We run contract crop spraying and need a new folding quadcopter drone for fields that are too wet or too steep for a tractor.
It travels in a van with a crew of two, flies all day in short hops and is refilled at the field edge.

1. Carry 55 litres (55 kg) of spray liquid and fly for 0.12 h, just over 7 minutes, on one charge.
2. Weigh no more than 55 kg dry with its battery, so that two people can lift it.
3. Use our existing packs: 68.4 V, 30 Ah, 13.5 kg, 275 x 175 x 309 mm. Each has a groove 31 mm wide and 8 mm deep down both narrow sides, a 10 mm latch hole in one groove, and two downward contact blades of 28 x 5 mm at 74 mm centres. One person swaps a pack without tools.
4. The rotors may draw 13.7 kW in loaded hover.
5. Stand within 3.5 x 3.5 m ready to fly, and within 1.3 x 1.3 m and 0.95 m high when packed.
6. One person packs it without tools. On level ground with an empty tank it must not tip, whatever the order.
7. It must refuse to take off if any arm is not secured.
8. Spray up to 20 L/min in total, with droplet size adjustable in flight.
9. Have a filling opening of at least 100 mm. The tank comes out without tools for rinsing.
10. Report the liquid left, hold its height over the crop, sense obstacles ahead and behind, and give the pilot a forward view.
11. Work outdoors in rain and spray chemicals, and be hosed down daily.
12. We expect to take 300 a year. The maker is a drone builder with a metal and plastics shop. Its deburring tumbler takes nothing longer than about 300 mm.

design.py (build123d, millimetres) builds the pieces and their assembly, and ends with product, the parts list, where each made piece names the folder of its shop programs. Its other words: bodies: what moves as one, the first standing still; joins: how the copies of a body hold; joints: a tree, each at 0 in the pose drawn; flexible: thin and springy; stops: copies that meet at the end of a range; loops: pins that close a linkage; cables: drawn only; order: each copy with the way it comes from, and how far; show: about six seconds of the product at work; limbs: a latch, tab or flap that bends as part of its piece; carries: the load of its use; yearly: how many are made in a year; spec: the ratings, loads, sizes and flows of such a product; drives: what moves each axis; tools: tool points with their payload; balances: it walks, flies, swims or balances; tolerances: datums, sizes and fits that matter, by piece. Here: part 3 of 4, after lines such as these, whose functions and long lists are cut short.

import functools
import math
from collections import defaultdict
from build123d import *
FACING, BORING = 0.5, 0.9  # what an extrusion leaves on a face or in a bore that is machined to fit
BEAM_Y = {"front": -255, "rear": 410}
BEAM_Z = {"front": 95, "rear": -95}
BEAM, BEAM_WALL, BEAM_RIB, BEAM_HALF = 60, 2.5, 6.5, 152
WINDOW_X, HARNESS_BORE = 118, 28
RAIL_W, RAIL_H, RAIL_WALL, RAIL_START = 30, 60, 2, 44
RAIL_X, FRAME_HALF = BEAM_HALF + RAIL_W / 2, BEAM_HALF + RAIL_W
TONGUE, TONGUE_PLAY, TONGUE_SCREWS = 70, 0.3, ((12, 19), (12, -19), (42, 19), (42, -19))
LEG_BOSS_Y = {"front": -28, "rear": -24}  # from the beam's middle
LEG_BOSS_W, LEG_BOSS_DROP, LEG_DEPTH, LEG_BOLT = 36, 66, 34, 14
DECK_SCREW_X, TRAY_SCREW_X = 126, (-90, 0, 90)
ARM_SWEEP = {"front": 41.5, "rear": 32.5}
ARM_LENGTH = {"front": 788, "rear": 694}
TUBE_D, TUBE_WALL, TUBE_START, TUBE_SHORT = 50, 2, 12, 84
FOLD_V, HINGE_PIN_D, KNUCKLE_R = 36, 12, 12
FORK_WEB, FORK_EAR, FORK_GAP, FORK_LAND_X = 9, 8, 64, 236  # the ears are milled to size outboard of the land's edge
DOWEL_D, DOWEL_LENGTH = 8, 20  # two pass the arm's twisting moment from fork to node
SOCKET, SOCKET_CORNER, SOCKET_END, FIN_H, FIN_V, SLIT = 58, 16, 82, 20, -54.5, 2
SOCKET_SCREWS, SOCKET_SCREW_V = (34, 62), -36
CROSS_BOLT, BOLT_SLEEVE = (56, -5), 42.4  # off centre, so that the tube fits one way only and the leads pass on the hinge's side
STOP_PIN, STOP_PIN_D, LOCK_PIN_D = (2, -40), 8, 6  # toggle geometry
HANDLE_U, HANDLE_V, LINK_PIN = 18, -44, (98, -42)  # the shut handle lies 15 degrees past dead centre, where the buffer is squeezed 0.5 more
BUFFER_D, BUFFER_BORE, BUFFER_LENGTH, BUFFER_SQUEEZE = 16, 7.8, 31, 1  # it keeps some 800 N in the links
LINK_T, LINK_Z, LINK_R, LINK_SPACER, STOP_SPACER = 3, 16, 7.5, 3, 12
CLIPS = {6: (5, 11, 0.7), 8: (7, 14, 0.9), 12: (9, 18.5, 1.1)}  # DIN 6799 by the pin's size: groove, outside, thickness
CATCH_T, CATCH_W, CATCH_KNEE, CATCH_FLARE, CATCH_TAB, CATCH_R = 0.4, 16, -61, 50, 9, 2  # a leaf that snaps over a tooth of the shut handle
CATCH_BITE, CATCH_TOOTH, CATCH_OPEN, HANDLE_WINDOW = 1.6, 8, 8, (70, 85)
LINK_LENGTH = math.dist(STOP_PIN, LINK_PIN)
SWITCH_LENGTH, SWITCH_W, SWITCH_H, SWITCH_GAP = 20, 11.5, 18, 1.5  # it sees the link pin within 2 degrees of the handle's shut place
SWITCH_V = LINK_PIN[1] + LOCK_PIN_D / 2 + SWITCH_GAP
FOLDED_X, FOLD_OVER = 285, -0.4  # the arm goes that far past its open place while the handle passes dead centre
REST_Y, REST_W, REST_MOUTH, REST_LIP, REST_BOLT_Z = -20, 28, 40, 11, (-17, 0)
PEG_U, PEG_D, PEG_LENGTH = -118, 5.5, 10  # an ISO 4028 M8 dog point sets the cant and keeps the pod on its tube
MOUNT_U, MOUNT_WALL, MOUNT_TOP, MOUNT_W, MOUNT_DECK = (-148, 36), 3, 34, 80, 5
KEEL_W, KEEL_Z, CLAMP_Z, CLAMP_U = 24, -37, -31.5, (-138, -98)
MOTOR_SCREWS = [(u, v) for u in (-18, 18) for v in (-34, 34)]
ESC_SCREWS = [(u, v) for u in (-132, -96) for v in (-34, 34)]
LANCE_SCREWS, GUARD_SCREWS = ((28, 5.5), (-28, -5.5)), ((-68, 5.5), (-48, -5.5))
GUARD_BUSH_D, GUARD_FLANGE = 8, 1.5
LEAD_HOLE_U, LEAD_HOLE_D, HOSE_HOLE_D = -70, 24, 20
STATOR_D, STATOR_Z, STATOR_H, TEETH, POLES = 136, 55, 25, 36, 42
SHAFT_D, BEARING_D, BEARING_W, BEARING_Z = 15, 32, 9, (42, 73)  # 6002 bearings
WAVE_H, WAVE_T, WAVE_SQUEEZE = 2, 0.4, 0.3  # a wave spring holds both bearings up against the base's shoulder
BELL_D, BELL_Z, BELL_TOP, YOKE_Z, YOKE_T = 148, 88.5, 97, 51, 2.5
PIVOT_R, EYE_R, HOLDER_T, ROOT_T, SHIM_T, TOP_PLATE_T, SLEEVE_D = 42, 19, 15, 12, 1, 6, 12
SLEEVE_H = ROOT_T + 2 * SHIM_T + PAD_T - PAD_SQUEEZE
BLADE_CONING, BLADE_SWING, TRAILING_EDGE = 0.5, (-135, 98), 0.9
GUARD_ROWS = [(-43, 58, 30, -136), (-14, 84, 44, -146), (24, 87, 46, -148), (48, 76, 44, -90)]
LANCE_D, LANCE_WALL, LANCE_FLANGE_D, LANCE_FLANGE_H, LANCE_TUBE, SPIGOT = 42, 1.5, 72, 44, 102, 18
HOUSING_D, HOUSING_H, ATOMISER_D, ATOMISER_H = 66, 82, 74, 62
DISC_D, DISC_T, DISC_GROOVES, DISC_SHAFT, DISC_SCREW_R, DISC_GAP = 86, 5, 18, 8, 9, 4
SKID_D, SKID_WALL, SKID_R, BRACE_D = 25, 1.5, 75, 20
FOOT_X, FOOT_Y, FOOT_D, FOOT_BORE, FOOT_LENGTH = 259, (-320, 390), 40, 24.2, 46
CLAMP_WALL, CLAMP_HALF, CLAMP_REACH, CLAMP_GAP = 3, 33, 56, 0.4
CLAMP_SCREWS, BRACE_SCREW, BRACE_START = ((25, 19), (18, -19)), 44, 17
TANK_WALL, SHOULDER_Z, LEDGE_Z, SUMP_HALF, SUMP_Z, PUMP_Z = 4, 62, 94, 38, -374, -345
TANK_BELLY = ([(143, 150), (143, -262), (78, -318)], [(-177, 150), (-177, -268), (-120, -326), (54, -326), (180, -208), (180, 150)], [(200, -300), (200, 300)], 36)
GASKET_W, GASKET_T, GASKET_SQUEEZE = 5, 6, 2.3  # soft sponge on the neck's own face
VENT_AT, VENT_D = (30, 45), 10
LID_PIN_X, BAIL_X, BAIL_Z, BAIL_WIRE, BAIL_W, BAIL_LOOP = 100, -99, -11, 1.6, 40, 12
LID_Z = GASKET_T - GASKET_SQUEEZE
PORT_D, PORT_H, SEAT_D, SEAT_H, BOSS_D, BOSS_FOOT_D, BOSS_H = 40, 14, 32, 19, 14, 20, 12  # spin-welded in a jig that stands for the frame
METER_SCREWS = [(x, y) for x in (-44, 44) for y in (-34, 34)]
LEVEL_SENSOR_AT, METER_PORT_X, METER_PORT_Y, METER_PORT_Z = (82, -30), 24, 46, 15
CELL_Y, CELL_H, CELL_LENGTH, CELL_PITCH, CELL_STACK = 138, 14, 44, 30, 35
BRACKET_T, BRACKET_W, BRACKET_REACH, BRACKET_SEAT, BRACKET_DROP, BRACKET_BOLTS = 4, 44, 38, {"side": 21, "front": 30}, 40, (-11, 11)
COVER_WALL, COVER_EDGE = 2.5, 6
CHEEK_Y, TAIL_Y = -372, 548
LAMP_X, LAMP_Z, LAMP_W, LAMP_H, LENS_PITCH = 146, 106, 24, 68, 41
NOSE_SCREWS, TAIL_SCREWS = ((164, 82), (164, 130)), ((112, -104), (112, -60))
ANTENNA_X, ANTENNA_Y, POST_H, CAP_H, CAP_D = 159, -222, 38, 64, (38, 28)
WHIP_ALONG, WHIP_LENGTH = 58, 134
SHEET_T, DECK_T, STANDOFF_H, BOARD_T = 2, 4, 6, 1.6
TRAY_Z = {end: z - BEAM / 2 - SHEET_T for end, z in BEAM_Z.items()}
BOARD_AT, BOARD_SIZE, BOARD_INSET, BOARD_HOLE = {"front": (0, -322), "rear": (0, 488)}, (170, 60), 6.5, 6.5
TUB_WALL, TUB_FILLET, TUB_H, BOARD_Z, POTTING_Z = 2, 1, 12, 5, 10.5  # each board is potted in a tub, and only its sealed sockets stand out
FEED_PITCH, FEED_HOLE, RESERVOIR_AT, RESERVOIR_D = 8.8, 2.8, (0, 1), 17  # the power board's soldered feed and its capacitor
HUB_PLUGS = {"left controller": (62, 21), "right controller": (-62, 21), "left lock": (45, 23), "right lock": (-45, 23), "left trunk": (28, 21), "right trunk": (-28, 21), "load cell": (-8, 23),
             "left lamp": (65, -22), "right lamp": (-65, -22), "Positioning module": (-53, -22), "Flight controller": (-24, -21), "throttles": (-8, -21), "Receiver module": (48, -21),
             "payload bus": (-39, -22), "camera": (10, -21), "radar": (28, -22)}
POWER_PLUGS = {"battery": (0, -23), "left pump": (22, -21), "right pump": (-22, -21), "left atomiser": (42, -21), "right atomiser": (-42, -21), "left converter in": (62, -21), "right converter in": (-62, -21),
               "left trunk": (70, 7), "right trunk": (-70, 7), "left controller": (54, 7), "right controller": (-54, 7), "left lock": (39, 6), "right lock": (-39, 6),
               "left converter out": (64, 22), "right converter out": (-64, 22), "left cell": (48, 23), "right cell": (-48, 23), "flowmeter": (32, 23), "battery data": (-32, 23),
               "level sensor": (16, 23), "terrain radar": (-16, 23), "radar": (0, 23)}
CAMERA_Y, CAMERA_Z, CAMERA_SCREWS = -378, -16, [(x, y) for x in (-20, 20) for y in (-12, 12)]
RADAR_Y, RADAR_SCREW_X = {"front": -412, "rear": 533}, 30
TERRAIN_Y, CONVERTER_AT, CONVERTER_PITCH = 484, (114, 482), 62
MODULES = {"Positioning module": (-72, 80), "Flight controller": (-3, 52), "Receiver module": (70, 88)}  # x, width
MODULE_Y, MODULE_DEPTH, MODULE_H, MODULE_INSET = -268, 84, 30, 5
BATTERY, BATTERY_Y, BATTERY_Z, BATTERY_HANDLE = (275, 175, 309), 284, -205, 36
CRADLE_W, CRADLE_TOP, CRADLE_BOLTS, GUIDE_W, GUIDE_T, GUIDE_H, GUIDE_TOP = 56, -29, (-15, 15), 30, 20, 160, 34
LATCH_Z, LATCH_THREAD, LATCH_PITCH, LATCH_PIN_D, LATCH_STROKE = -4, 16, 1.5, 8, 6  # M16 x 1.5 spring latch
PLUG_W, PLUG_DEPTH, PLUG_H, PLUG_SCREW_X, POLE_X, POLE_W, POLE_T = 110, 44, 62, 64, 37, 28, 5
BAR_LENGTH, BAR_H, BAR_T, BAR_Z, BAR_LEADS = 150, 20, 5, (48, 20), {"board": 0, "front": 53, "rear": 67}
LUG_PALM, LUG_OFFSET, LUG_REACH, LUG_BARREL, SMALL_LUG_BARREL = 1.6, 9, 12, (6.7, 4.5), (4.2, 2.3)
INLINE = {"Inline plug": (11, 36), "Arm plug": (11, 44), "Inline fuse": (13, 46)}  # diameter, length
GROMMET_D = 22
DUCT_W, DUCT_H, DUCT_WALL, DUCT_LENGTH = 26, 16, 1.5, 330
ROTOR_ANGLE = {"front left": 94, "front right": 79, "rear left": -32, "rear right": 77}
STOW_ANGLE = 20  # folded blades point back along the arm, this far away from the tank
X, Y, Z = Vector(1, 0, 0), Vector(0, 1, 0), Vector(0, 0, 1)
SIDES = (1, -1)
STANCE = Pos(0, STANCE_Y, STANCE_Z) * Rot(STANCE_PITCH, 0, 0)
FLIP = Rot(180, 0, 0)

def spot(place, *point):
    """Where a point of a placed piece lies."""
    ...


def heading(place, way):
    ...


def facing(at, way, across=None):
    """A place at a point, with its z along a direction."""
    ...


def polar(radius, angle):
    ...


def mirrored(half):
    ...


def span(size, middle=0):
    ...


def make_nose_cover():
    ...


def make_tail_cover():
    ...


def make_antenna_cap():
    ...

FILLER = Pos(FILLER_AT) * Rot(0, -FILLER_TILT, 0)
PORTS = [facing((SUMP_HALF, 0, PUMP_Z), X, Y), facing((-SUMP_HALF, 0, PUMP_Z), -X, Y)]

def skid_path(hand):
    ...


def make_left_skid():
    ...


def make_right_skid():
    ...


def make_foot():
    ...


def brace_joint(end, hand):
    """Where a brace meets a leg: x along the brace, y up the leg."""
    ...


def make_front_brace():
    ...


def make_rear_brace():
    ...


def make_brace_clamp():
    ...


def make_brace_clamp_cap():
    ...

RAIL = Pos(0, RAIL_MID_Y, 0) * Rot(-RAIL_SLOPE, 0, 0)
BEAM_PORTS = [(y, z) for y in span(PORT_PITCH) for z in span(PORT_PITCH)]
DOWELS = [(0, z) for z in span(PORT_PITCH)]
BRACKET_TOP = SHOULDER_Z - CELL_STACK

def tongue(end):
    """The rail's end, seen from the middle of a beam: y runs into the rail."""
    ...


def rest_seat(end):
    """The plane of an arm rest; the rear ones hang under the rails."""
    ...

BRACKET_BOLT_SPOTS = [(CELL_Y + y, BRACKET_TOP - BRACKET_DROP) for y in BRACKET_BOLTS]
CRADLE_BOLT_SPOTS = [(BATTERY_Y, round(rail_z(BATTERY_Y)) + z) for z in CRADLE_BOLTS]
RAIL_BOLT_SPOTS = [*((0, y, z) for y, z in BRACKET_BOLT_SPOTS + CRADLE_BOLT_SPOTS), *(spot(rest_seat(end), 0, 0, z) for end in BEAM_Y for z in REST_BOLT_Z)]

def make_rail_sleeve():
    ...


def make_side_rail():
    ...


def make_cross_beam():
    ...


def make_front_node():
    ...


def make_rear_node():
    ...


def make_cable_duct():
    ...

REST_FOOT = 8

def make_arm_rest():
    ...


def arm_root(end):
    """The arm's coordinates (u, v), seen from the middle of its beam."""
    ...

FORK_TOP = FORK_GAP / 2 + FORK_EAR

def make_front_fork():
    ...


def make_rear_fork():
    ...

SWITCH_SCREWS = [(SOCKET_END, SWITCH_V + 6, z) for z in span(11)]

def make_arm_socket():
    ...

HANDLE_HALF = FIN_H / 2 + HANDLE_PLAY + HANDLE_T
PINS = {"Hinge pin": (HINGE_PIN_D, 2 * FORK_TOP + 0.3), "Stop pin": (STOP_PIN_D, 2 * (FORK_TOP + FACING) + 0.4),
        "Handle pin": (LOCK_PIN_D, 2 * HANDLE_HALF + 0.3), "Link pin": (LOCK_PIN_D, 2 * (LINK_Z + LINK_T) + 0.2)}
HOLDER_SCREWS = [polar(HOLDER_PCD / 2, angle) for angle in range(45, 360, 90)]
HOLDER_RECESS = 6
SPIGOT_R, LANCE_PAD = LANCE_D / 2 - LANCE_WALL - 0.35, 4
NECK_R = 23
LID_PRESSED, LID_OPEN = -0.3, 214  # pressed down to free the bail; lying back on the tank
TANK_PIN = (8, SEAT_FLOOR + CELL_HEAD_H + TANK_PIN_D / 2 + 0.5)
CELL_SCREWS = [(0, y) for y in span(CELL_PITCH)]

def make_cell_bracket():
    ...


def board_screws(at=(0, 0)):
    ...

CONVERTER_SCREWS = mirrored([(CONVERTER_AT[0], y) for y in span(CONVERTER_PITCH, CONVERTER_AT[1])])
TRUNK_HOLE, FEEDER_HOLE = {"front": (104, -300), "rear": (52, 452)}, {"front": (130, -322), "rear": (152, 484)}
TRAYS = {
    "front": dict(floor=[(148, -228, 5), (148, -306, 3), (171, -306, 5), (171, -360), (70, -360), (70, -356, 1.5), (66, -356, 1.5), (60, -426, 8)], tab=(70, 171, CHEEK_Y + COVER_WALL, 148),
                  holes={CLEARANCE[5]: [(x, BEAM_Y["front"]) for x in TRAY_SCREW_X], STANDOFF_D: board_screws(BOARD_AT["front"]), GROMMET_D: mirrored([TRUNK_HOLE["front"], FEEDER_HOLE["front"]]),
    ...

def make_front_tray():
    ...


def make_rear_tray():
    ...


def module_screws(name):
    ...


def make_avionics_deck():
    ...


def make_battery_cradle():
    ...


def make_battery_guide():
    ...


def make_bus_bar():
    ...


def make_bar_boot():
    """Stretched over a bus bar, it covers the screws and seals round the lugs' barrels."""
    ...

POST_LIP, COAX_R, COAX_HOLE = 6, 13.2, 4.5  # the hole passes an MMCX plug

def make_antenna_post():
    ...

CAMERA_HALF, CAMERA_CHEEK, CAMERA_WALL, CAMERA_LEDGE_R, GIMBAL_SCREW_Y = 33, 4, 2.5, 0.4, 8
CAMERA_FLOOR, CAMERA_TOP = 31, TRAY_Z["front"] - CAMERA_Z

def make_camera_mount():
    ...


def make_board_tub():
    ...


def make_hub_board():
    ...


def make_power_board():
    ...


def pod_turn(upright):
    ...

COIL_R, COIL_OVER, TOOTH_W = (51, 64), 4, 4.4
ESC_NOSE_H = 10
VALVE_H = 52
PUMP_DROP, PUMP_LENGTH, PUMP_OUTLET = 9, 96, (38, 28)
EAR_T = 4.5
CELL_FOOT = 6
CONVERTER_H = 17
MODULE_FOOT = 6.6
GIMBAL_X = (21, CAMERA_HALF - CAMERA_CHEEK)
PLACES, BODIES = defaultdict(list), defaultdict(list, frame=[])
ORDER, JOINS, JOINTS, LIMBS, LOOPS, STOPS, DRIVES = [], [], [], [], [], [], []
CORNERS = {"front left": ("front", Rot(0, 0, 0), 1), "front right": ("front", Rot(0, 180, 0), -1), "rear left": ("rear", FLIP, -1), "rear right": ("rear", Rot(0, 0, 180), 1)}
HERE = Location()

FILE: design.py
def ground(place, *point):
    return [round(v, 3) for v in spot(STANCE * place, *point)]


def toward(place, way):
    return [round(v, 6) for v in heading(STANCE * place, way).normalized()]


def copy(name, place, body="frame"):
    PLACES[name].append(STANCE * place)
    BODIES[body].append(f"{name}-{len(PLACES[name])}")
    return BODIES[body][-1]


def step(steps, names, place, way, travel):
    steps.append({"put": names, "from": toward(place, way), "travel": travel})


def put(steps, name, place=HERE, way=Z, travel=40, body="frame"):
    """One copy, which comes from a direction of its own."""
    step(steps, [copy(name, place, body)], place, way, travel)
    return BODIES[body][-1]


def fasten(steps, name, places, body="frame"):
    """Screws or nuts that all go in the same way."""
    names = [copy(name, place, body) for place in places]
    step(steps, names, places[0], Z, float(name.rpartition("x")[2]) + 2 if "screw" in name else 12)
    return names


def group(steps, name, inner, place=HERE, way=Z, travel=60):
    ORDER.append({"group": name, "steps": inner})
    step(steps, ["@" + name], place, way, travel)


def join(first, others, how):
    JOINS.extend([first, other, how] for other in others)


def clip_pin(steps, name, head, body="frame"):
    """A headed pin and its E-clip."""
    d, grip = PINS[name]
    root, _, t = CLIPS[d]
    pin = put(steps, name, head, Z, grip + 10, body)
    join(pin, [put(steps, f"E-clip {root}", head * Pos(0, 0, -grip - t - 0.05) * Rot(0, 0, 180), -X, 20, body)], "snap")
    return pin


def hinge(name, on, moves, place, axis=Z, **more):
    JOINTS.append({"name": name, "type": "hinge", "on": on, "moves": moves, "at": ground(place, 0, 0, 0), "axis": toward(place, axis), **more})


def drive(joint, fixed, moving, rated, peak, rpm):
    DRIVES.append({"joint": joint, "by": [fixed, moving], "rated": rated, "peak": peak, "speed": rpm * 6, "brake": False})


def beam_place(end):
    return Pos(0, BEAM_Y[end], BEAM_Z[end])


def root_place(corner):
    end, turn, _ = CORNERS[corner]
    return beam_place(end) * turn * arm_root(end)


def pod_place(corner):
    end, _, upright = CORNERS[corner]
    return root_place(corner) * Pos(ARM_LENGTH[end], 0, 0) * pod_turn(upright)


def side_cell(hand):
    return facing((hand * (FRAME_HALF + BRACKET_T - BRACKET_SEAT["side"]), CELL_Y, BRACKET_TOP), Z, X * hand)


FRONT_BRACKET = beam_place("front") * facing((0, BEAM / 2, -BRACKET_DROP), -Z, -Y)
CELLS = [side_cell(1), side_cell(-1), FRONT_BRACKET * Pos(-BRACKET_SEAT["front"], 0, -BRACKET_T) * Rot(0, 180, 0)]
SEATS = [facing(cell.position + Z * CELL_STACK, -Z, way) for cell, way in zip(CELLS, (X, -X, X))]
SOCKET_PLACE = beam_place("rear") * Pos(0, 0, BEAM / 2)
BARS = [SOCKET_PLACE * facing((0, PLUG_DEPTH / 2, z), Y, -X * hand) for hand, z in zip(SIDES, BAR_Z)]
CAMERA_PLACE = Pos(0, CAMERA_Y, CAMERA_Z)
SLOPE_FOOT, SLOPE_HEAD = (Vector(0, *corner) for corner in TANK_BELLY[1][3:5])
METER_PLACE = facing((SLOPE_FOOT + SLOPE_HEAD) / 2, (SLOPE_HEAD - SLOPE_FOOT).cross(X), -X)
PUMPS = [facing((hand * (SUMP_HALF + PORT_H), 0, PUMP_Z), X * hand, Y * hand) for hand in SIDES]
HOUSING_Z = KEEL_Z - LANCE_FLANGE_H - LANCE_TUBE
FORKS, RESTS = {}, {}


def fit_frame():
    put(ORDER, "Cross beam", beam_place("front"))
    for hand in SIDES:
        side, steps = Pos(hand * RAIL_X, 0, 0), []
        put(steps, "Side rail", side * RAIL)
        for end in BEAM_Y:
            place = side * beam_place(end)
            put(steps, f"{end.title()} node", place, heading(tongue(end), -Y), TONGUE + 10)
            fasten(steps, "Button screw M6x16", [place * tongue(end) * facing((hand * RAIL_W / 2, *at), X * hand) for at in TONGUE_SCREWS])
            fasten(steps, "Button screw M6x12", [place * tongue(end) * facing((-hand * RAIL_W / 2, *at), -X * hand) for at in TONGUE_SCREWS])
        sleeves = [copy("Rail sleeve", side * facing(Vector(at) - X * RAIL_W / 2, X)) for at in RAIL_BOLT_SPOTS]
        step(steps, sleeves, HERE, X, RAIL_W + 2)
        group(ORDER, "left side" if hand > 0 else "right side", steps, way=X * hand)
        if hand > 0:
            put(ORDER, "Cross beam", beam_place("rear"), -X)
        for corner, (end, turn, _) in CORNERS.items():
            if heading(turn, X).X * hand > 0:
                place = beam_place(end) * turn
                FORKS[corner] = put(ORDER, f"{end.title()} fork", place, X)
                join(FORKS[corner], [put(ORDER, "Fork dowel", place * facing((FRAME_HALF + FORK_WEB - DOWEL_LENGTH, y, z), X), Z, 25) for y, z in DOWELS], "press")
                join(FORKS[corner], [put(ORDER, "Cable bush", place * facing((FRAME_HALF + FORK_WEB, 0, 0), X), Z, 12)], "press")
                fasten(ORDER, "Cap screw M8x55", [place * facing((FRAME_HALF + FORK_WEB, y, z), X) for y, z in BEAM_PORTS])
    for beam, end, windows in (("Cross beam-1", "front", ((1, -1), (-1, -1), (1, 1))), ("Cross beam-2", "rear", ((1, 1), (-1, 1)))):
        join(beam, [put(ORDER, "Cable bush", beam_place(end) * facing((hand * WINDOW_X, face * BEAM / 2, 0), Y * face), Z, 12) for hand, face in windows], "press")


def fit_skids():
    for hand, name in zip(SIDES, ("Left skid", "Right skid")):
        steps, corners = [], skid_path(hand)[0]
        tube = put(steps, name)
        for y, (a, b) in zip(FOOT_Y, (corners[2:4], corners[6:8])):
            at = a + (b - a) * ((y - spot(STANCE, a).Y) / heading(STANCE, b - a).Y)
            foot = copy("Foot", facing(at, b - a))
            steps.append({"put": [foot], "along": tube})
            join(foot, [tube], "press")  # stretched on
        group(ORDER, name.lower(), steps, way=-Z)
        bolts = [(BEAM_Y[end] + LEG_BOSS_Y[end], BEAM_Z[end] - LEG_BOSS_DROP + LEG_BOLT) for end in BEAM_Y]
        fasten(ORDER, "Button screw M5x40", [facing((hand * FRAME_HALF, y, z), X * hand) for y, z in bolts])
        fasten(ORDER, "Lock nut M5", [facing((hand * BEAM_HALF, y, z), -X * hand) for y, z in bolts])
    for end in BEAM_Y:
        joints = [brace_joint(end, hand) for hand in SIDES]
        put(ORDER, "Brace clamp", joints[0])
        put(ORDER, "Brace clamp cap", joints[1] * FLIP)
        put(ORDER, f"{end.title()} brace", joints[0] * Pos(joints[0].position.X, 0, 0), -Z)
        put(ORDER, "Brace clamp cap", joints[0] * FLIP)
        put(ORDER, "Brace clamp", joints[1])
        for joint, hand in zip(joints, SIDES):
            for size, points, face in (("M4x14", CLAMP_SCREWS, CLAMP_GAP / 2 + CLAMP_WALL), ("M4x35", [(BRACE_SCREW, 0)], BRACE_D / 2 + 3.5)):
                fasten(ORDER, f"Button screw {size}", [joint * facing((x, y, -hand * face), -Z * hand) for x, y in points])
                fasten(ORDER, "Lock nut M4", [joint * facing((x, y, hand * face), Z * hand) for x, y in points])

def fit_bays():
    for hand in SIDES:
        outward, steps = X * hand, []
        put(ORDER, "Cell bracket", facing((hand * (FRAME_HALF + BRACKET_T), CELL_Y, BRACKET_TOP), Z, outward), X)
        fasten(ORDER, "Button screw M5x45", [facing((hand * BEAM_HALF, y, z), -outward) for y, z in BRACKET_BOLT_SPOTS])
        fasten(ORDER, "Lock nut M5", [facing((hand * (FRAME_HALF + BRACKET_T), y, z), outward) for y, z in BRACKET_BOLT_SPOTS])
        for end in BEAM_Y:
            place = rest_seat(end) * facing((hand * FRAME_HALF, 0, 0), Z, outward)
            RESTS[end + (" left" if hand > 0 else " right")] = put(ORDER, "Arm rest", place, X)
            fasten(ORDER, "Button screw M5x45", [place * facing((-RAIL_W, 0, z), -X) for z in REST_BOLT_Z])
            fasten(ORDER, "Lock nut M5", [place * facing((REST_FOOT, 0, z), X) for z in REST_BOLT_Z])
        duct = put(ORDER, "Cable duct", duct_place(hand), -Z)
        join(duct, ["Side rail-1" if hand > 0 else "Side rail-2"], "glue")  # double-sided foam tape
    put(ORDER, "Cell bracket", FRONT_BRACKET, -X)
    fasten(ORDER, "Button screw M5x10", [FRONT_BRACKET * facing((-BRACKET_T, y, -BRACKET_DROP), -X) for y in BRACKET_BOLTS])
    for cell in CELLS:
        put(ORDER, "Load cell", cell, Z, 15)
        step(ORDER, [copy("Button screw M5x10", cell * Pos(x, y, CELL_FOOT)) for x, y in CELL_SCREWS], cell, Z, 70)
    put(ORDER, "Battery cradle", Pos(0, BATTERY_Y, 0), -Z, 80)
    for hand in SIDES:
        put(ORDER, "Battery guide", facing((hand * (BEAM_HALF - SHEET_T), BATTERY_Y, GUIDE_TOP), Z, X * hand), -X)
        fasten(ORDER, "Button screw M5x50", [facing((hand * FRAME_HALF, y, z), X * hand) for y, z in CRADLE_BOLT_SPOTS])
    place = facing((BEAM_HALF - SHEET_T, BATTERY_Y, LATCH_Z), X, Z)
    latch = [copy("Latch body", place), copy("Latch pin", place, "latch")]
    step(ORDER, latch, place, Z, 30)
    JOINTS.append({"name": "battery latch", "type": "slide", "on": "frame", "moves": "latch", "at": ground(place, 0, 0, 0), "axis": toward(place, Z), "range": [0, LATCH_STROKE], "holds_by": latch})
    STOPS.extend({"joint": "battery latch", "at": at, "between": latch} for at in (0, LATCH_STROKE))


def duct_place(hand):
    return Pos(hand * RAIL_X, 0, 0) * RAIL * Pos(0, 10, -(RAIL_H + DUCT_H) / 2)


def whip_place(hand):
    return Pos(hand * RAIL_X, 0, 0) * beam_place("front") * tongue("front") * Pos(0, WHIP_ALONG, -RAIL_H / 2)


def lamp_place(hand):
    return facing((hand * LAMP_X, CHEEK_Y + COVER_WALL, LAMP_Z), -Y, X)


def fit_trays():
    for end, board, cover_screws in (("front", "Hub board", NOSE_SCREWS), ("rear", "Power board", TAIL_SCREWS)):
        steps, under, face = [], TRAY_Z[end], TRAYS[end]["tab"][2]
        over, inward = under + SHEET_T, -math.copysign(1, face)
        plate = put(steps, f"{end.title()} tray")
        join(plate, fasten(steps, "Clinch nut M4", [facing((x, face + inward * SHEET_T, z), Y * inward) for x, z in mirrored(cover_screws)]), "press")
        join(plate, [put(steps, "Standoff", Pos(x, y, under), -Z) for x, y in board_screws(BOARD_AT[end])], "press")
        join(plate, [put(steps, "Grommet", Pos(x, y, under), Z, 10) for x, y in TRAYS[end]["holes"][GROMMET_D]], "snap")
        if end == "front":
            join(plate, fasten(steps, "Clinch nut M4", [Pos(x, CAMERA_Y + y, over) for x, y in CAMERA_SCREWS]), "press")
            put(steps, "Camera mount", CAMERA_PLACE, -Z)
            fasten(steps, "Cap screw M4x55", [CAMERA_PLACE * Pos(x, y, CAMERA_FLOOR) * FLIP for x, y in CAMERA_SCREWS])
            gimbal = [copy("Gimbal motor", CAMERA_PLACE), copy("Camera", CAMERA_PLACE, "camera")]
            step(steps, gimbal, HERE, -Z, 50)
            fasten(steps, "Button screw M3x10", [CAMERA_PLACE * facing((CAMERA_HALF, hand * GIMBAL_SCREW_Y, 0), X) for hand in SIDES])
            hinge("camera tilt", "frame", "camera", CAMERA_PLACE, X, range=[-15, 90])
            drive("camera tilt", *gimbal, 0.02, 0.05, 20)
            for hand in SIDES:
                lamp = lamp_place(hand)
                step(steps, [copy("Headlamp", lamp), *(copy("Headlamp lens", lamp * Pos(0, y, 5)) for y in span(LENS_PITCH))], lamp, Z, 20)
                fasten(steps, "Button screw M3x6", [lamp * Pos(0, y, -SHEET_T) * FLIP for y in span(LENS_PITCH)])
        else:
            join(plate, fasten(steps, "Clinch nut M4", [Pos(x, y, under) * FLIP for x, y in CONVERTER_SCREWS]), "press")
            for at in mirrored([(*CONVERTER_AT, over)]):
                put(steps, "Converter", Pos(at))
            fasten(steps, "Button screw M4x10", [Pos(x, y, over + 4) for x, y in CONVERTER_SCREWS])
            put(steps, "Terrain radar", Pos(0, TERRAIN_Y, under) * FLIP)
            fasten(steps, "Button screw M4x10", [Pos(x, TERRAIN_Y, over) for x in span(2 * RADAR_SCREW_X)])
        put(steps, "Obstacle radar", Pos(0, RADAR_Y[end], over))
        fasten(steps, "Button screw M4x10", [Pos(x, RADAR_Y[end], under) * FLIP for x in span(2 * RADAR_SCREW_X)])
        tub, potted = Pos(*BOARD_AT[end], under + STANDOFF_H), []
        parts = [put(potted, "Board tub", tub), put(potted, board, tub * Pos(0, 0, BOARD_Z))]
        resin = copy(board.replace("board", "potting"), tub)
        potted.append({"put": [resin], "in_place": "poured"})
        join(resin, parts, "glue")
        group(steps, f"potted {board.lower()}", potted)
        fasten(steps, "Button screw M3x16", [tub * Pos(x, y, TUB_H) for x, y in board_screws()])
        group(ORDER, f"{end} tray", steps, way=Y * -inward, travel=80)
        fasten(ORDER, "Button screw M5x10", [Pos(x, BEAM_Y[end], under) * FLIP for x in TRAY_SCREW_X])
    steps = []
    step(steps, [copy(name, SOCKET_PLACE) for name in ("Battery socket", "Plus contact", "Minus contact")], HERE, Z, 40)
    for bar in BARS:
        copper = put(steps, "Bus bar", bar)
        fasten(steps, "Button screw M6x12", [bar * Pos(x, 0, BAR_T) for x in span(2 * POLE_X)])
        lugs = [bar * Pos(at) for at in mirrored([(x, 0, BAR_T) for x in BAR_LEADS.values()])]
        fasten(steps, "Small cable lug", lugs[:1])
        fasten(steps, "Cable lug", lugs[1:])
        fasten(steps, "Button screw M5x6", [lug * Pos(0, 0, LUG_PALM) for lug in lugs])
        join(copper, [put(steps, "Bar boot", bar)], "press")  # stretched on
    group(ORDER, "battery socket", steps)
    fasten(ORDER, "Cap screw M5x12", [SOCKET_PLACE * Pos(x, 0, 6) for x in span(2 * PLUG_SCREW_X)])


DECK_Z = BEAM_Z["front"] + BEAM / 2


def fit_avionics():
    put(ORDER, "Avionics deck", Pos(0, 0, DECK_Z))
    fasten(ORDER, "Button screw M5x10", [Pos(x, BEAM_Y["front"], DECK_Z + DECK_T) for x in span(2 * DECK_SCREW_X)])
    for name in MODULES:
        put(ORDER, name, Pos(0, 0, DECK_Z + DECK_T))
        fasten(ORDER, "Button screw M3x10", [Pos(x, y, DECK_Z + DECK_T + MODULE_FOOT) for x, y in module_screws(name)])
    masts = [Pos(hand * ANTENNA_X, ANTENNA_Y, DECK_Z) for hand in SIDES]
    posts = [put(ORDER, "Antenna post", mast) for mast in masts]
    for hand, mast in zip(SIDES, masts):
        put(ORDER, "GNSS antenna", mast * Pos(0, 0, POST_H + POST_LIP))
        put(ORDER, "Whip antenna", whip_place(hand), -Z, 15)
    put(ORDER, "Nose cover", way=-Y, travel=300)
    fasten(ORDER, "Button screw M4x10", [facing((x, CHEEK_Y, z), -Y) for x, z in mirrored(NOSE_SCREWS)])
    for mast, post in zip(masts, posts):
        join(post, [put(ORDER, "Antenna cap", mast * Pos(0, 0, POST_H), Z, 70)], "glue")
    put(ORDER, "Tail cover", way=Y, travel=200)
    fasten(ORDER, "Button screw M4x10", [facing((x, TAIL_Y, z), Y) for x, z in mirrored(TAIL_SCREWS)])


def fit_motor(corner, pod, arm, rotor):
    steps, turning = [], []
    base = put(steps, "Motor base", pod, body=arm)
    for z in BEARING_Z[::-1]:
        rings = [copy("Bearing outer ring", pod * Pos(0, 0, z), arm), copy("Bearing inner ring", pod * Pos(0, 0, z), rotor)]
        step(steps, rings, pod, -Z, 55)
        if z == BEARING_Z[1]:
            join(base, rings[:1], "press")
            put(steps, "Inner spacer", pod * Pos(0, 0, BEARING_Z[0] + BEARING_W), -Z, 45, rotor)
    put(steps, "Wave spring", pod * Pos(0, 0, BEARING_Z[0] - WAVE_H), -Z, 15, arm)
    join(base, [put(steps, "Circlip", pod * Pos(0, 0, BEARING_Z[0] - WAVE_H) * FLIP, Z, 15, arm)], "snap")
    stator = [copy("Stator", pod, arm), copy("Stator winding", pod, arm)]
    step(steps, stator, pod, Z, 40)
    join(base, stator[:1], "glue")  # retaining compound: a press fit would pinch the upper bearing
    clocked = pod * Rot(0, 0, ROTOR_ANGLE[corner])
    bell = put(turning, "Motor bell", clocked, body=rotor)
    shaft, magnets = put(turning, "Motor shaft", pod, Z, 70, rotor), put(turning, "Magnet ring", clocked, -Z, 50, rotor)
    join(bell, [shaft], "press")
    join(bell, [magnets], "glue")  # retaining compound; the rotor is then balanced to G6.3 with putty under its top
    group(steps, f"{corner} bell", turning, pod)
    put(steps, "Shaft washer", pod * Pos(0, 0, BEARING_Z[0]) * FLIP, body=rotor)
    fasten(steps, "Button screw M6x12", [pod * Pos(0, 0, BEARING_Z[0] - 2) * FLIP], rotor)
    hinge(f"{corner} rotor", arm, rotor, pod * Pos(0, 0, BEARING_Z[1]), Z * -CORNERS[corner][2])
    drive(f"{corner} rotor", stator[0], magnets, 18, 40, 2500)
    return steps


def fit_lance(corner, pod, arm):
    steps, housing, motor, disc = [], pod * Pos(0, 0, HOUSING_Z), pod * Pos(0, 0, HOUSING_Z - HOUSING_H), f"{corner} atomiser"
    spindle = motor * Pos(0, 0, -ATOMISER_H)

    def across(name, place, radius, when=steps):
        for hand in SIDES:
            fasten(when, name, [place * facing((0, hand * radius, 0), Y * hand)], arm)

    unit = [copy("Atomiser motor", motor, arm), copy("Atomiser rotor", spindle, disc)]
    step(steps, unit, pod, Z, 20)
    put(steps, "Atomiser disc", spindle * Pos(0, 0, -DISC_GAP - DISC_T), -Z, 20, disc)
    fasten(steps, "Button screw M3x10", [spindle * Pos(x, 0, -DISC_GAP - DISC_T) * FLIP for x in span(2 * DISC_SCREW_R)], disc)
    put(steps, "Drip valve", motor * Pos(0, 0, SPIGOT - 1), body=arm)
    for angle in (0, 180):
        put(steps, "Valve housing", housing * Rot(0, 0, angle), Y, body=arm)
    across("Button screw M4x10", motor * Pos(0, 0, SPIGOT / 2), NECK_R)
    put(steps, "Lance tube", housing, body=arm)
    across("Tapping screw 4.2x13", housing * Pos(0, 0, SPIGOT / 2), LANCE_D / 2)
    group(ORDER, f"{corner} lance", steps, pod, -Z)
    across("Tapping screw 4.2x13", housing * Pos(0, 0, LANCE_TUBE - SPIGOT / 2), LANCE_D / 2, ORDER)
    hinge(disc, arm, disc, spindle)
    drive(disc, *unit, 0.32, 0.8, 15000)  # it brings 6 L/min to rim speed at 12,000 rpm, and the pump's full 12 L/min at 8,200


def handle_swing(fold):
    """How far the lock handle has turned when the arm is folded by that angle."""
    stop, pin, pivot = Vector(STOP_PIN), Vector(LINK_PIN), Vector(HANDLE_U, HANDLE_V)
    reach = spot(Pos(0, FOLD_V) * Rot(0, 0, -fold) * Pos(0, -FOLD_V), stop) - pivot
    crank = pin - pivot
    inside = math.acos((crank.length ** 2 + reach.length ** 2 - LINK_LENGTH ** 2) / (2 * crank.length * reach.length))
    return math.degrees(math.atan2(crank.Y, crank.X) - math.atan2(reach.Y, reach.X) - inside) % 360


def stowed_propeller(corner, turns=0):
    upright = CORNERS[corner][2]
    return {f"{corner} rotor": 360 * turns + (ROTOR_ANGLE[corner] - 90) * upright - STOW_ANGLE, f"{corner} blade a": 90, f"{corner} blade b": -90}


def fit_arm(corner):
    end, _, upright = CORNERS[corner]
    root, pod, steps, lined, folded = root_place(corner), pod_place(corner), [], [], 90 + ARM_SWEEP[end]
    arm, handle, link, rotor = (f"{corner} {part}" for part in ("arm", "lock handle", "lock link", "rotor"))
    up = HERE if upright > 0 else FLIP
    socket = put(steps, "Arm socket", root, body=arm)
    join(socket, [put(steps, "Hinge bush", root * Pos(0, FOLD_V) * turn * Pos(0, 0, SOCKET / 2), body=arm) for turn in (HERE, FLIP)], "press")
    tube = put(lined, f"{end.title()} arm tube", root, body=arm)
    put(lined, "Bolt sleeve", root * Pos(*CROSS_BOLT, -BOLT_SLEEVE / 2), -X, 55, arm)
    join(tube, [put(lined, "Tube bush", root * facing((TUBE_START, 0, 0), -X), Z, 15, arm)], "press")
    group(steps, f"{corner} tube", lined, root, X, SOCKET_END)
    fasten(steps, "Cap screw M5x14", [root * Pos(u, SOCKET_SCREW_V, FIN_H / 2 - 5) for u in SOCKET_SCREWS], arm)
    fasten(steps, "Cap screw M5x65", [root * Pos(CROSS_BOLT) * up * Pos(0, 0, SOCKET / 2)], arm)
    fasten(steps, "Lock nut M5", [root * Pos(CROSS_BOLT) * up * FLIP * Pos(0, 0, SOCKET / 2)], arm)
    catch = put(steps, "Lock catch", root, X, 30, arm)
    put(steps, "Lock switch", root, X, 30, arm)
    fasten(steps, "Cap screw M3x30", [root * facing(Vector(at) + X * (CATCH_T + SWITCH_LENGTH), X) for at in SWITCH_SCREWS], arm)
    lever = put(steps, "Lock handle", root, -Y, 40, handle)
    clip_pin(steps, "Handle pin", root * Pos(HANDLE_U, HANDLE_V) * up * Pos(0, 0, HANDLE_HALF), arm)
    along = root * Pos(*STOP_PIN) * Rot(0, 0, math.degrees(math.atan2(LINK_PIN[1] - STOP_PIN[1], LINK_PIN[0] - STOP_PIN[0])))
    for turn in (HERE, FLIP):
        put(steps, "Link spacer", root * Pos(LINK_PIN) * turn * Pos(0, 0, LINK_Z - LINK_SPACER), body=link)
    links = [put(steps, "Lock link", along * turn * Pos(0, 0, LINK_Z), body=link) for turn in (HERE, FLIP)]
    join(clip_pin(steps, "Link pin", root * Pos(LINK_PIN) * up * Pos(0, 0, LINK_Z + LINK_T), link), links, "press")
    mount = put(steps, "Motor mount", pod, X, 80, arm)
    join(tube, [socket, mount], "clamp")
    put(steps, "Pod set screw", pod * Pos(PEG_U, 0, TUBE_D / 2), Z, 15, arm)
    fasten(steps, "Cap screw M5x25", [pod * facing((u, KEEL_W / 2, CLAMP_Z), Y) for u in CLAMP_U], arm)
    join(mount, [put(steps, "Lead liner", pod * Pos(LEAD_HOLE_U, 0, MOUNT_TOP) * FLIP, -Z, 20, arm)], "press")
    put(steps, "Speed controller", pod, body=arm)
    group(steps, f"{corner} motor", fit_motor(corner, pod, arm, rotor), pod)
    fasten(steps, "Cap screw M5x12", [pod * Pos(u, v, MOUNT_TOP - MOUNT_DECK) * FLIP for u, v in MOTOR_SCREWS + ESC_SCREWS], arm)
    put(steps, "Pod guard", pod, -Z, 100, arm)
    bushes = [pod * Pos(u, v, GUARD_ROWS[0][0]) * FLIP for u, v in GUARD_SCREWS]
    fasten(steps, "Guard bush", bushes, arm)
    fasten(steps, "Button screw M5x16", [bush * Pos(0, 0, GUARD_FLANGE) for bush in bushes], arm)
    group(ORDER, arm, steps, root, X)
    clip_pin(ORDER, "Hinge pin", root * Pos(0, FOLD_V) * up * Pos(0, 0, FORK_TOP))
    buffer = put(ORDER, "Lock buffer", root * Pos(*STOP_PIN, -BUFFER_LENGTH / 2), Y, 30)
    for z in (LINK_Z + LINK_T, -LINK_Z - LINK_T - STOP_SPACER):
        put(ORDER, "Stop spacer", root * Pos(*STOP_PIN, z), (X - Y).normalized(), 30)
    clip_pin(ORDER, "Stop pin", root * Pos(STOP_PIN) * up * Pos(0, 0, FORK_TOP + FACING))
    if end == "rear":
        join(mount, [put(ORDER, "Hose bush", pod * Pos(0, 0, KEEL_Z) * FLIP, Z, 25, arm)], "press")
    put(ORDER, "Lance flange" if end == "rear" else "Navigation lamp", pod * Pos(0, 0, KEEL_Z), -Z, 20, arm)
    step(ORDER, [copy("Cap screw M5x12", pod * Pos(u, v, KEEL_Z - LANCE_PAD) * FLIP, arm) for u, v in LANCE_SCREWS], pod, -Z, LANCE_FLANGE_H + 30)
    if end == "rear":
        fit_lance(corner, pod, arm)  # the left lance mirrors the right
    LIMBS.append({"name": f"{corner} catch", "of": catch, "box": [[HANDLE_WINDOW[0], CATCH_KNEE - 2 * CATCH_TAB, -CATCH_W], [HANDLE_WINDOW[1], SWITCH_V, CATCH_W]],
                  "at": ground(root, SOCKET_END, SWITCH_V), "axis": toward(root, -Z), "range": [0, CATCH_OPEN]})
    freed = {**stowed_propeller(corner), f"{corner} catch": CATCH_OPEN}
    hinge(f"{corner} fold", "frame", arm, root * Pos(0, FOLD_V), range=[FOLD_OVER, folded], after=freed, holds_by=[tube, RESTS[corner]])
    hinge(f"{corner} lock", arm, handle, root * Pos(HANDLE_U, HANDLE_V), -Z, range=[0, round(handle_swing(folded), 1)], after=freed, holds_by=[catch, lever])
    hinge(link, handle, link, root * Pos(*LINK_PIN))
    LOOPS.append({"between": [link, "frame"], "at": ground(root, *STOP_PIN), "axis": toward(root, Z)})
    STOPS.extend([{"joint": f"{corner} fold", "at": 0, "between": [socket, buffer]}, {"joint": f"{corner} fold", "at": folded, "between": [tube, RESTS[corner]]},
                  {"joint": f"{corner} lock", "at": 0, "between": [lever, socket]}])


def fit_propeller(corner):
    rotor, hub = f"{corner} rotor", pod_place(corner) * Rot(0, 0, ROTOR_ANGLE[corner])
    seat = hub * Pos(0, 0, BELL_TOP + HOLDER_T)
    put(ORDER, "Blade holder", hub * Pos(0, 0, BELL_TOP), body=rotor)
    fasten(ORDER, "Cap screw M5x20", [seat * Pos(x, y, -HOLDER_RECESS) for x, y in HOLDER_SCREWS], rotor)
    pivots = [seat * Rot(0, 0, angle) * Pos(PIVOT_R, 0, 0) for angle in (0, 180)]
    for letter, pivot in zip("ab", pivots):
        body = f"{corner} blade {letter}"
        put(ORDER, "Blade sleeve", pivot, body=rotor)
        washer = put(ORDER, "Blade washer", pivot, body=rotor)
        wing = put(ORDER, "Blade CW" if CORNERS[corner][2] > 0 else "Blade CCW", pivot * Pos(0, 0, SHIM_T + ROOT_T / 2), body=body)
        put(ORDER, "Blade washer", pivot * Pos(0, 0, SHIM_T + ROOT_T), body=rotor)
        put(ORDER, "Blade pad", pivot * Pos(0, 0, 2 * SHIM_T + ROOT_T), body=rotor)  # drawn at its free height
        hinge(body, rotor, body, pivot * Pos(0, 0, SHIM_T + ROOT_T / 2), range=sorted(swing * CORNERS[corner][2] for swing in BLADE_SWING), holds_by=[washer, wing])
    put(ORDER, "Blade plate", seat * Pos(0, 0, SLEEVE_H), body=rotor)
    fasten(ORDER, "Cap screw M8x35", [pivot * Pos(0, 0, SLEEVE_H + TOP_PLATE_T) for pivot in pivots], rotor)


def fit_tank():
    steps = []
    tank = put(steps, "Tank")
    seats = [put(steps, "Tank seat", place, Z, 15) for place in SEATS]
    collar = put(steps, "Filler collar", FILLER)
    bosses = [METER_PLACE * Pos(x, y, 0) for x, y in (*METER_SCREWS, LEVEL_SENSOR_AT)]
    join(tank, [collar, *seats, *(put(steps, "Tank port", port) for port in PORTS), *(put(steps, "Tank boss", boss) for boss in bosses)], "weld")  # spin-welded plastic, with no seam laid
    put(steps, "Flowmeter", METER_PLACE * Pos(0, 0, BOSS_H))
    put(steps, "Level sensor", bosses[-1] * Pos(0, 0, BOSS_H))
    fasten(steps, "Tapping screw 4.2x13", [boss * Pos(0, 0, BOSS_H + EAR_T) for boss in bosses])
    for hand, place, name in zip(SIDES, PUMPS, ("left pump", "right pump")):
        unit = [copy("Pump", place), copy("Pump impeller", place * Pos(0, -PUMP_DROP), name)]
        cap = copy("Pump cap", place * facing((-hand * PUMP_OUTLET[0], -PUMP_DROP, PUMP_OUTLET[1]), -X * hand))
        step(steps, [*unit, cap], place, Z, 20)
        hinge(name, "frame", name, place * Pos(0, -PUMP_DROP, 60))
        drive(name, *unit, 0.15, 0.4, 9000)
    lid_steps = []
    lid = put(lid_steps, "Filler lid", FILLER, body="lid")
    join(lid, [put(lid_steps, "Filler gasket", FILLER * Pos(0, 0, -GASKET_SQUEEZE), -Z, 20, "lid")], "glue")
    join(lid, [put(lid_steps, "Vent valve", FILLER * Pos(*VENT_AT, LID_Z), Z, 20, "lid")], "snap")
    group(steps, "lid", lid_steps, FILLER)
    join(collar, [put(steps, "Lid pin", FILLER * facing((LID_PIN_X, -30, LID_Z), Y), Z, 75)], "press")
    bail = copy("Lid bail", FILLER * Pos(BAIL_X, 0, BAIL_Z), "bail")
    steps.append({"put": [bail], "in_place": "opened"})
    hinge("lid bail", "frame", "bail", FILLER * Pos(BAIL_X, 0, BAIL_Z), -Y, range=[0, 90], after={"filler lid": LID_PRESSED}, slack=True, holds_by=[bail, lid])
    hinge("filler lid", "frame", "lid", FILLER * Pos(LID_PIN_X, 0, LID_Z), Y, range=[LID_PRESSED, LID_OPEN], after={"lid bail": 90}, holds_by=[bail, lid])
    STOPS.append({"joint": "filler lid", "at": LID_OPEN, "between": [lid, tank]})
    group(ORDER, "tank", steps, travel=650)
    for number, (seat, place) in enumerate(zip(seats, SEATS), 1):
        join(seat, [f"Load cell-{number}"], "rests")
        join(seat, [put(ORDER, "Tank pin", place * facing((SEAT_D / 2, *TANK_PIN), X, Y), Z, 45)], "snap")


def fit_battery():
    pack = [copy("Battery", Pos(0, BATTERY_Y, BATTERY_Z)), *(copy("Battery terminal", SOCKET_PLACE * Pos(x, 0, 0)) for x in span(2 * POLE_X))]
    step(ORDER, pack, HERE, Z, 480)
    ORDER[-1]["aside"] = {"Latch pin-1": [LATCH_STROKE, 0, 0]}
    join(pack[0], ["Battery cradle-1"], "rests")


def feeder_x(hand, pole, x, gap):
    return hand * (x + SIDES[pole] * gap / 2)


UNDER_BATTERY = BATTERY_Z - 17
# What lies in the run of a lead; z is the way the current takes
INLINES = {"battery": ("Inline fuse", BARS[0] * Pos(BAR_LEADS["board"], LUG_OFFSET, BAR_T + LUG_REACH + 6)),
           **{name: ("Inline plug", facing((x, -345, 48), -Z)) for name, x in (("camera", -44), ("load cell", -64))},
           **{name: ("Inline plug", facing((x, 370, UNDER_BATTERY), -Y)) for name, x in (("left pump", 40), ("right pump", -40), ("flowmeter", 14), ("level sensor", 0))},
           **{(hand, pole): ("Arm plug", facing((feeder_x(hand, pole, FEEDER_HOLE["front"][0], 12), -232, 38), -Y)) for hand in SIDES for pole in (0, 1)}}


def fit_plugs():
    for name, place in INLINES.values():
        put(ORDER, name, place, heading(place.inverse(), Z if name == "Inline fuse" else -Z))


fit_frame()
fit_skids()
fit_bays()
fit_trays()
fit_plugs()
for corner in CORNERS:
    fit_arm(corner)
fit_avionics()
fit_tank()
for corner in CORNERS:
    fit_propeller(corner)
fit_battery()


# ---------------------------------------------------------------- leads and hoses
# 68.4 V (78.3 full), 200 A hovering, 600 A for seconds: battery (its own switch and fuse), socket, bus bars, then two 8 AWG silicone leads to each speed controller
#   (50 A, 150 A peak) and three phase leads and a thermistor lead to its stator. The front pairs run in the ducts, and part at plugs under the nose.
# 68.4 V, 16 A: a 25 A fuse at the plus bar and 2.5 mm2 leads to the power board, which fuses each pump (2.2 A), each atomiser (5.1 A) and each converter.
# 12 V payload rail, 2.3 A: left converter, power board, left trunk, hub board; each sensor, switch, lamp and the camera has a resettable fuse of its own.
# 12 V flight rail, 1.1 A: right converter, right trunk, hub board, the three avionics modules; a diode lets the payload rail stand in for it.
# 5 V, 10 mA: made on the hub board for the gate that passes "all four handles shut" to the flight controller, which won't arm without it.
# Flight CAN joins only flight controller, positioning module and speed controllers, each of which has a PWM line as well. Payload CAN joins the rest, and the pack's BMS.
# The flight controller has three leads: supply with flight CAN, throttles, and payload CAN.
# The speed controllers feed the navigation lamps, and report the stators' thermistors by flight CAN. The remote's disarm command stops all drives; the aircraft has no stop button.
# Leads end in sealed plugs or screwed ring terminals and hoses in push-in unions; their ties, and the braided sleeve round the bundle at each fold, are left out
CABLES = []
POWER_D, FEED_D, SIGNAL_D, HOSE_D = 7, 4, 3, 10
SLACK_START, SLACK_R, SLACK_PITCH, SLACK_TURNS = 110, 21, 140, 3  # a loose coil in each arm pays out the 80 that its fold takes


def lead(d, *runs, finish="black rubber"):
    """A cable through runs (body, corner, corner, ...), rounded at each corner to four diameters or what there is room for."""
    bodies, corners = zip(*((run[0], Vector(p)) for run in runs for p in run[1:]))
    legs = [b - a for a, b in zip(corners, corners[1:])]
    wants = [0, *(4 * d * math.tan(math.radians(a.get_angle(b)) / 2) for a, b in zip(legs, legs[1:])), 0]
    room = [min(1, leg.length / max(a + b, 0.01)) for leg, a, b in zip(legs, wants, wants[1:])]
    marks = [(bodies[0], corners[0], legs[0])]
    for k in range(1, len(legs)):
        reach = wants[k] * min(room[k - 1], room[k])
        marks += [(bodies[k], corners[k] - legs[k - 1].normalized() * reach, legs[k - 1]), (bodies[k], corners[k] + legs[k].normalized() * reach, legs[k])]
    last = (bodies[-1], corners[-1], legs[-1])
    marks = [marks[0], *(b for a, b in zip(marks, marks[1:]) if min((b[1] - a[1]).length, (b[1] - last[1]).length) > 1.5), last]
    CABLES.append({"d": d, "finish": finish, "through": [[body, ground(HERE, at), toward(HERE, way)] for body, at, way in marks]})


def plug(end, name, rise):
    """From a board's connector straight up."""
    at = Vector(*BOARD_AT[end], TRAY_Z[end] + STANDOFF_H + BOARD_Z + BOARD_T) + Vector((HUB_PLUGS if end == "front" else POWER_PLUGS)[name])
    return at + Z * (POTTING_Z - BOARD_Z - BOARD_T), at + Z * rise


def spots(place, *points):
    return [spot(place, p) for p in points]


def bar_lead(x, pole, reach):
    return spots(BARS[pole], *((-x * SIDES[pole], LUG_OFFSET, BAR_T + out) for out in (LUG_REACH, reach)))


def tray_hole(end, hand, dx, dy, above, below, hole=TRUNK_HOLE):
    x, y = hole[end]
    return [(hand * (x + dx), y + dy, TRAY_Z[end] + z) for z in (above, -below)]


def parted(d, inline, before, after, straight=(12, 12), **more):
    """A lead on the frame in two lengths, to and from a plug or fuse."""
    name, place = INLINES[inline]
    length = INLINE[name][1]
    lead(d, ("frame", *before, *spots(place, (0, 0, -straight[0]), (0, 0, 0))), **more)
    lead(d, ("frame", *spots(place, (0, 0, length), (0, 0, length + straight[1])), *after), **more)


def wire_arm(corner):
    end, turn, upright = CORNERS[corner]
    side, arm, pod, root, hand = corner.split()[1], f"{corner} arm", pod_place(corner), root_place(corner), round(heading(turn, X).X)
    away = 1 if end == "rear" else -1

    def window(beam, dx, dy, dz, outside):
        return spots(beam_place(beam), (hand * (WINDOW_X + dx), outside, dz), (hand * (WINDOW_X + dx), dy, dz))

    def knuckle(dy, dz):
        return ("frame", spot(beam_place(end), hand * (FRAME_HALF + 19), dy, dz)), (arm, *spots(root, (-2, -away * dy, dz * upright), (CROSS_BOLT[0], 8 - away * dy, dz * upright)))

    def slack(phase):
        quarters = [polar(SLACK_R, phase * upright + 90 * k) for k in range(4 * SLACK_TURNS + 1)]
        return arm, *spots(root, *((SLACK_START + k * SLACK_PITCH / 4, v, z) for k, (v, z) in enumerate(quarters)))

    def riser(u, v):
        return arm, *spots(pod, (LEAD_HOLE_U + u, v, 0), (LEAD_HOLE_U + u, v, MOUNT_TOP))

    for pole, (dz, phase, finish) in enumerate(((4, 150, "red rubber"), (-4, 210, "black rubber"))):
        if end == "rear":
            lead(POWER_D, ("frame", *bar_lead(hand * BAR_LEADS[end], pole, 40), *window("rear", 4, 4, dz, 60)), *knuckle(4, dz), slack(phase), riser(0, dz), finish=finish)
        else:
            down = [*bar_lead(hand * BAR_LEADS[end], pole, 47 + dz), *tray_hole("rear", hand, dz, 0, 70 + 4 * dz, 25, FEEDER_HOLE)]
            under = [(hand * 145, y, z + dz) for y, z in ((420, -163), (356, -162))]
            duct = spots(duct_place(hand), *((hand * (3 + dz), y, 0) for y in (DUCT_LENGTH / 2 + 60, -DUCT_LENGTH / 2 - 20)))
            up = [*tray_hole("front", hand, dz, 0, 32 + dz, 25, FEEDER_HOLE)[::-1], *window("front", 0, 0, dz, -40)]
            name, place = INLINES[hand, pole]
            lead(POWER_D, ("frame", *down, *under, *duct, (hand * 153, -160, 24 + dz), *spots(place, (0, 0, -20), (0, 0, 0))), finish=finish)
            lead(POWER_D, ("frame", spot(place, 0, 0, INLINE[name][1]), *up), *knuckle(0, dz), slack(phase), riser(0, dz), finish=finish)
    dy, dz = (-7, 0) if end == "front" else (0, 10)
    lead(SIGNAL_D, ("frame", *plug(end, f"{side} controller", 20 + dz), *window(end, 0, dy, dz, -46 if end == "front" else 102)), *knuckle(dy, dz), slack(80), riser(7, 3))
    for v in (-10, 0, 10):
        lead(5, (arm, *spots(pod, (-56, v, MOUNT_TOP + ESC_NOSE_H), (-56, v, STATOR_Z - COIL_OVER))))
    lead(SIGNAL_D, (arm, *spots(pod, (-56, 17, MOUNT_TOP + ESC_NOSE_H), (-56, 17, STATOR_Z - COIL_OVER))))  # the winding's thermistor
    tail, low = SOCKET_END + CATCH_T + SWITCH_LENGTH, -upright * (TUBE_D / 2 + 4)
    round_socket = [(-18, 24, 0), (-18, 53, 0), (10, 53, 0), (42, 32, 0), (tail - 12, 32, 0), (tail + 4, 22, low), (tail + 24, -16, low), (tail + 20, SWITCH_V + 5, 0), (tail, SWITCH_V + 5, 0)]
    lead(SIGNAL_D, ("frame", *plug(end, f"{side} lock", 36), *window(end, 0, 7 * away, 7, 52 * away)), knuckle(7 * away, 7)[0], (arm, *spots(root, *round_socket)))
    if end == "front":
        lead(SIGNAL_D, (arm, *spots(pod, (LEAD_HOLE_U + 7, -3, MOUNT_TOP), (LEAD_HOLE_U + 7, -3, 8), (0, 0, 8), (0, 0, KEEL_Z))))
        return
    inlet = HOUSING_Z - HOUSING_H + SPIGOT - 1
    lead(4, ("frame", *plug(end, f"{side} atomiser", 26), *window(end, 0, 0, -10, 46)), *knuckle(0, -10), slack(280),
         (arm, *spots(pod, (-5, 0, -9), (-5, 0, KEEL_Z - 20), (-9.5, 0, HOUSING_Z + 30), (-9.5, 0, HOUSING_Z - 8), (-16.3, 0, HOUSING_Z - 26), (-16.3, 0, inlet))))
    outside = [(hand * 70, 188, -200), (hand * 135, 188, -130), (hand * 196, 235, -108), (hand * 206, 335, -106), (hand * 210, 426, BEAM_Z["rear"])]
    lead(HOSE_D, ("frame", *meter_port(hand, 1), *outside), (arm, *spots(root, (4, 10, 0), (CROSS_BOLT[0], 14, 0))), slack(0),
         (arm, *spots(pod, (-80, 14 * upright, 6), (-42, 0, 8), (2.2, 0, 8), (2.2, 0, KEEL_Z - 20), (0, 0, inlet + VALVE_H))))


def meter_port(hand, way):
    return spots(METER_PLACE, *((-hand * METER_PORT_X, way * (METER_PORT_Y + out), BOSS_H + METER_PORT_Z) for out in (0, 28)))

def wire_side(side, hand):
    pump = PUMPS[hand < 0]
    duct = spots(duct_place(hand), (-8 * hand, -DUCT_LENGTH / 2 - 30, 0), (-8 * hand, DUCT_LENGTH / 2 + 95, 0))
    lead(5, ("frame", *plug("front", f"{side} trunk", 28), *tray_hole("front", hand, -2, -2, 40, 25), (hand * 150, -150, 8), *duct, (hand * 144, 354, -132), (hand * 144, 390, -134),
             *tray_hole("rear", hand, 4, -1, 50, 20)[::-1], *plug("rear", f"{side} trunk", 38)[::-1]))
    lead(SIGNAL_D, ("frame", *plug("front", f"{side} lamp", 30), *spots(lamp_place(hand), (0, 0, -24), (0, 0, 0))))
    lead(SIGNAL_D, ("frame", *plug("rear", f"{side} cell", 70), (hand * 100, 490, -24), (hand * 160, 376, -42), (hand * RAIL_X, 250, -14),
                    *spots(side_cell(hand), *((0, hand * (CELL_LENGTH / 2 + out), CELL_FOOT / 2) for out in (25, 0)))))
    parted(5, f"{side} pump", [*plug("rear", f"{side} pump", 26), *tray_hole("rear", hand, -3, -2, 42, 20)], [(hand * 60, 190, UNDER_BATTERY), (hand * 62, 64, -332),
           *spots(pump, (hand * 40, -PUMP_DROP, 62), (hand * 21, -PUMP_DROP, 62))], (45, 20))
    for name, y in (("in", -15), ("out", 15)):
        foot, top = plug("rear", f"{side} converter {name}", 34)
        lead(5, ("frame", foot, top, *((hand * (CONVERTER_AT[0] - 15), CONVERTER_AT[1] + y, z) for z in (top.Z, TRAY_Z["rear"] + SHEET_T + CONVERTER_H))))
    lead(HOSE_D, ("frame", *spots(pump, *((hand * (PUMP_OUTLET[0] + out), -PUMP_DROP, PUMP_OUTLET[1]) for out in (0, 26))), *meter_port(hand, -1)[::-1]))
    face, height = MODULE_Y - MODULE_DEPTH / 2, DECK_Z + DECK_T + 20
    x, y, foot = MODULES["Positioning module"][0] + hand * 8, ANTENNA_Y - COAX_R, DECK_Z + POST_H + POST_LIP
    lead(2, ("frame", (x, face, height), (x, face - 12, height), (hand * 140, face - 12, height), (hand * ANTENNA_X, y, DECK_Z + 14), (hand * ANTENNA_X, y, foot + 3), (hand * ANTENNA_X, y + 1.5, foot + 9)))
    x = MODULES["Receiver module"][0] + hand * 8
    lead(2.5, ("frame", (x, face, height - 8), (x, face - 18, height - 8), (x, face - 18, height - 32), *tray_hole("front", hand, 3, 3, 50, 16), (hand * 108, -212, 40),
               *spots(whip_place(hand), (-hand * 26, -8, -7), (-hand * 7, 0, -7))))


def wire_sensors():
    face = MODULE_Y - MODULE_DEPTH / 2
    for name in (*MODULES, "throttles"):
        foot, top = plug("front", name, 62)
        lead(4, ("frame", foot, top, (top.X, face, top.Z)))
    (foot, top), x = plug("front", "payload bus", 68), MODULES["Flight controller"][0]
    lead(SIGNAL_D, ("frame", foot, top, (x, top.Y, top.Z), (x, face, top.Z)))
    for end, inward in (("front", 1), ("rear", -1)):
        foot, top = plug(end, "radar", 30)
        lead(SIGNAL_D, ("frame", foot, top, (top.X, RADAR_Y[end] + 11 * inward, top.Z)))
    parted(SIGNAL_D, "camera", [*plug("front", "camera", 36), *tray_hole("front", -1, 3, -4, 46, 8)],
           [(-20, -338, 2), (GIMBAL_X[0] + 4, -338, CAMERA_Z), spot(CAMERA_PLACE, GIMBAL_X[0] + 4, 14, 0)], (9, 10))
    parted(SIGNAL_D, "load cell", [*plug("front", "load cell", 32), *tray_hole("front", -1, -2, 4, 42, 12)],
           [(-94, -338, 2), (-90, -318, 32), (-70, -240, 46), *spots(CELLS[2], *((0, CELL_LENGTH / 2 + out, CELL_FOOT / 2) for out in (30, 0)))], (9, 10))
    lead(SIGNAL_D, ("frame", *plug("rear", "terrain radar", 44), *tray_hole("rear", -1, 1, -6, 52, 28), (-52, TERRAIN_Y, TRAY_Z["rear"] - 28), (-37, TERRAIN_Y, TRAY_Z["rear"] - 28)))
    parted(SIGNAL_D, "flowmeter", [*plug("rear", "flowmeter", 44), *tray_hole("rear", 1, 2, -6, 52, 16)],
           [(0, 200, UNDER_BATTERY), *spots(METER_PLACE, *((0, y, BOSS_H + METER_PORT_Z) for y in (70, 27)))], (45, 20))
    x, y = LEVEL_SENSOR_AT
    parted(SIGNAL_D, "level sensor", [*plug("rear", "level sensor", 44), *tray_hole("rear", 1, -1, -6.5, 56, 16)],
           [(-6, 200, UNDER_BATTERY), *spots(METER_PLACE, (x, y + 80, BOSS_H + EAR_T / 2), (x, y + 36, BOSS_H + EAR_T / 2))], (45, 20))
    lead(SIGNAL_D, ("frame", *plug("rear", "battery data", 82), *spots(SOCKET_PLACE, (-92, 84, 34), (-92, 0, 34), (-PLUG_W / 2, 0, 34))))
    plus, minus = ([p + X * hand * FEED_PITCH / 2 for p in plug("rear", "battery", rise)[::-1]] for hand, rise in zip(SIDES, (50, 30)))
    parted(FEED_D, "battery", bar_lead(BAR_LEADS["board"], 0, 0)[:1], [(4, 513, -46), *plus], (3, 12), finish="red rubber")
    lead(FEED_D, ("frame", *bar_lead(BAR_LEADS["board"], 1, 28), *minus))


for corner in CORNERS:
    wire_arm(corner)
wire_side("left", 1)
wire_side("right", -1)
wire_sensors()


def copies(name, piece):
    return [place * piece for place in PLACES[name]]


if __name__ == "__main__":
    assembly = Compound(children=[
        *copies("Cross beam", make_cross_beam()),  # Cross beam
        *copies("Side rail", make_side_rail()),  # Side rail
        *copies("Rail sleeve", make_rail_sleeve()),  # Rail sleeve
        *copies("Front node", make_front_node()),  # Front node
        *copies("Rear node", make_rear_node()),  # Rear node
        *copies("Front fork", make_front_fork()),  # Front fork
        *copies("Rear fork", make_rear_fork()),  # Rear fork
        *copies("Left skid", make_left_skid()),  # Left skid
        *copies("Right skid", make_right_skid()),  # Right skid
        *copies("Foot", make_foot()),  # Foot
        *copies("Front brace", make_front_brace()),  # Front brace
        *copies("Rear brace", make_rear_brace()),  # Rear brace
        *copies("Brace clamp", make_brace_clamp()),  # Brace clamp
        *copies("Brace clamp cap", make_brace_clamp_cap()),  # Brace clamp cap
        *copies("Arm rest", make_arm_rest()),  # Arm rest
        *copies("Cable duct", make_cable_duct()),  # Cable duct
        *copies("Cell bracket", make_cell_bracket()),  # Cell bracket
        *copies("Battery cradle", make_battery_cradle()),  # Battery cradle
        *copies("Battery guide", make_battery_guide()),  # Battery guide
        *copies("Front tray", make_front_tray()),  # Front tray
        *copies("Rear tray", make_rear_tray()),  # Rear tray
        *copies("Avionics deck", make_avionics_deck()),  # Avionics deck
        *copies("Hub board", make_hub_board()),  # Hub board
        *copies("Power board", make_power_board()),  # Power board
        *copies("Board tub", make_board_tub()),  # Board tub
        *copies("Bus bar", make_bus_bar()),  # Bus bar
        *copies("Bar boot", make_bar_boot()),  # Bar boot
        *copies("Camera mount", make_camera_mount()),  # Camera mount
        *copies("Antenna post", make_antenna_post()),  # Antenna post
        *copies("Nose cover", make_nose_cover()),  # Nose cover
        *copies("Tail cover", make_tail_cover()),  # Tail cover
        *copies("Antenna cap", make_antenna_cap()),  # Antenna cap
        *copies("Arm socket", make_arm_socket()),  # Arm socket
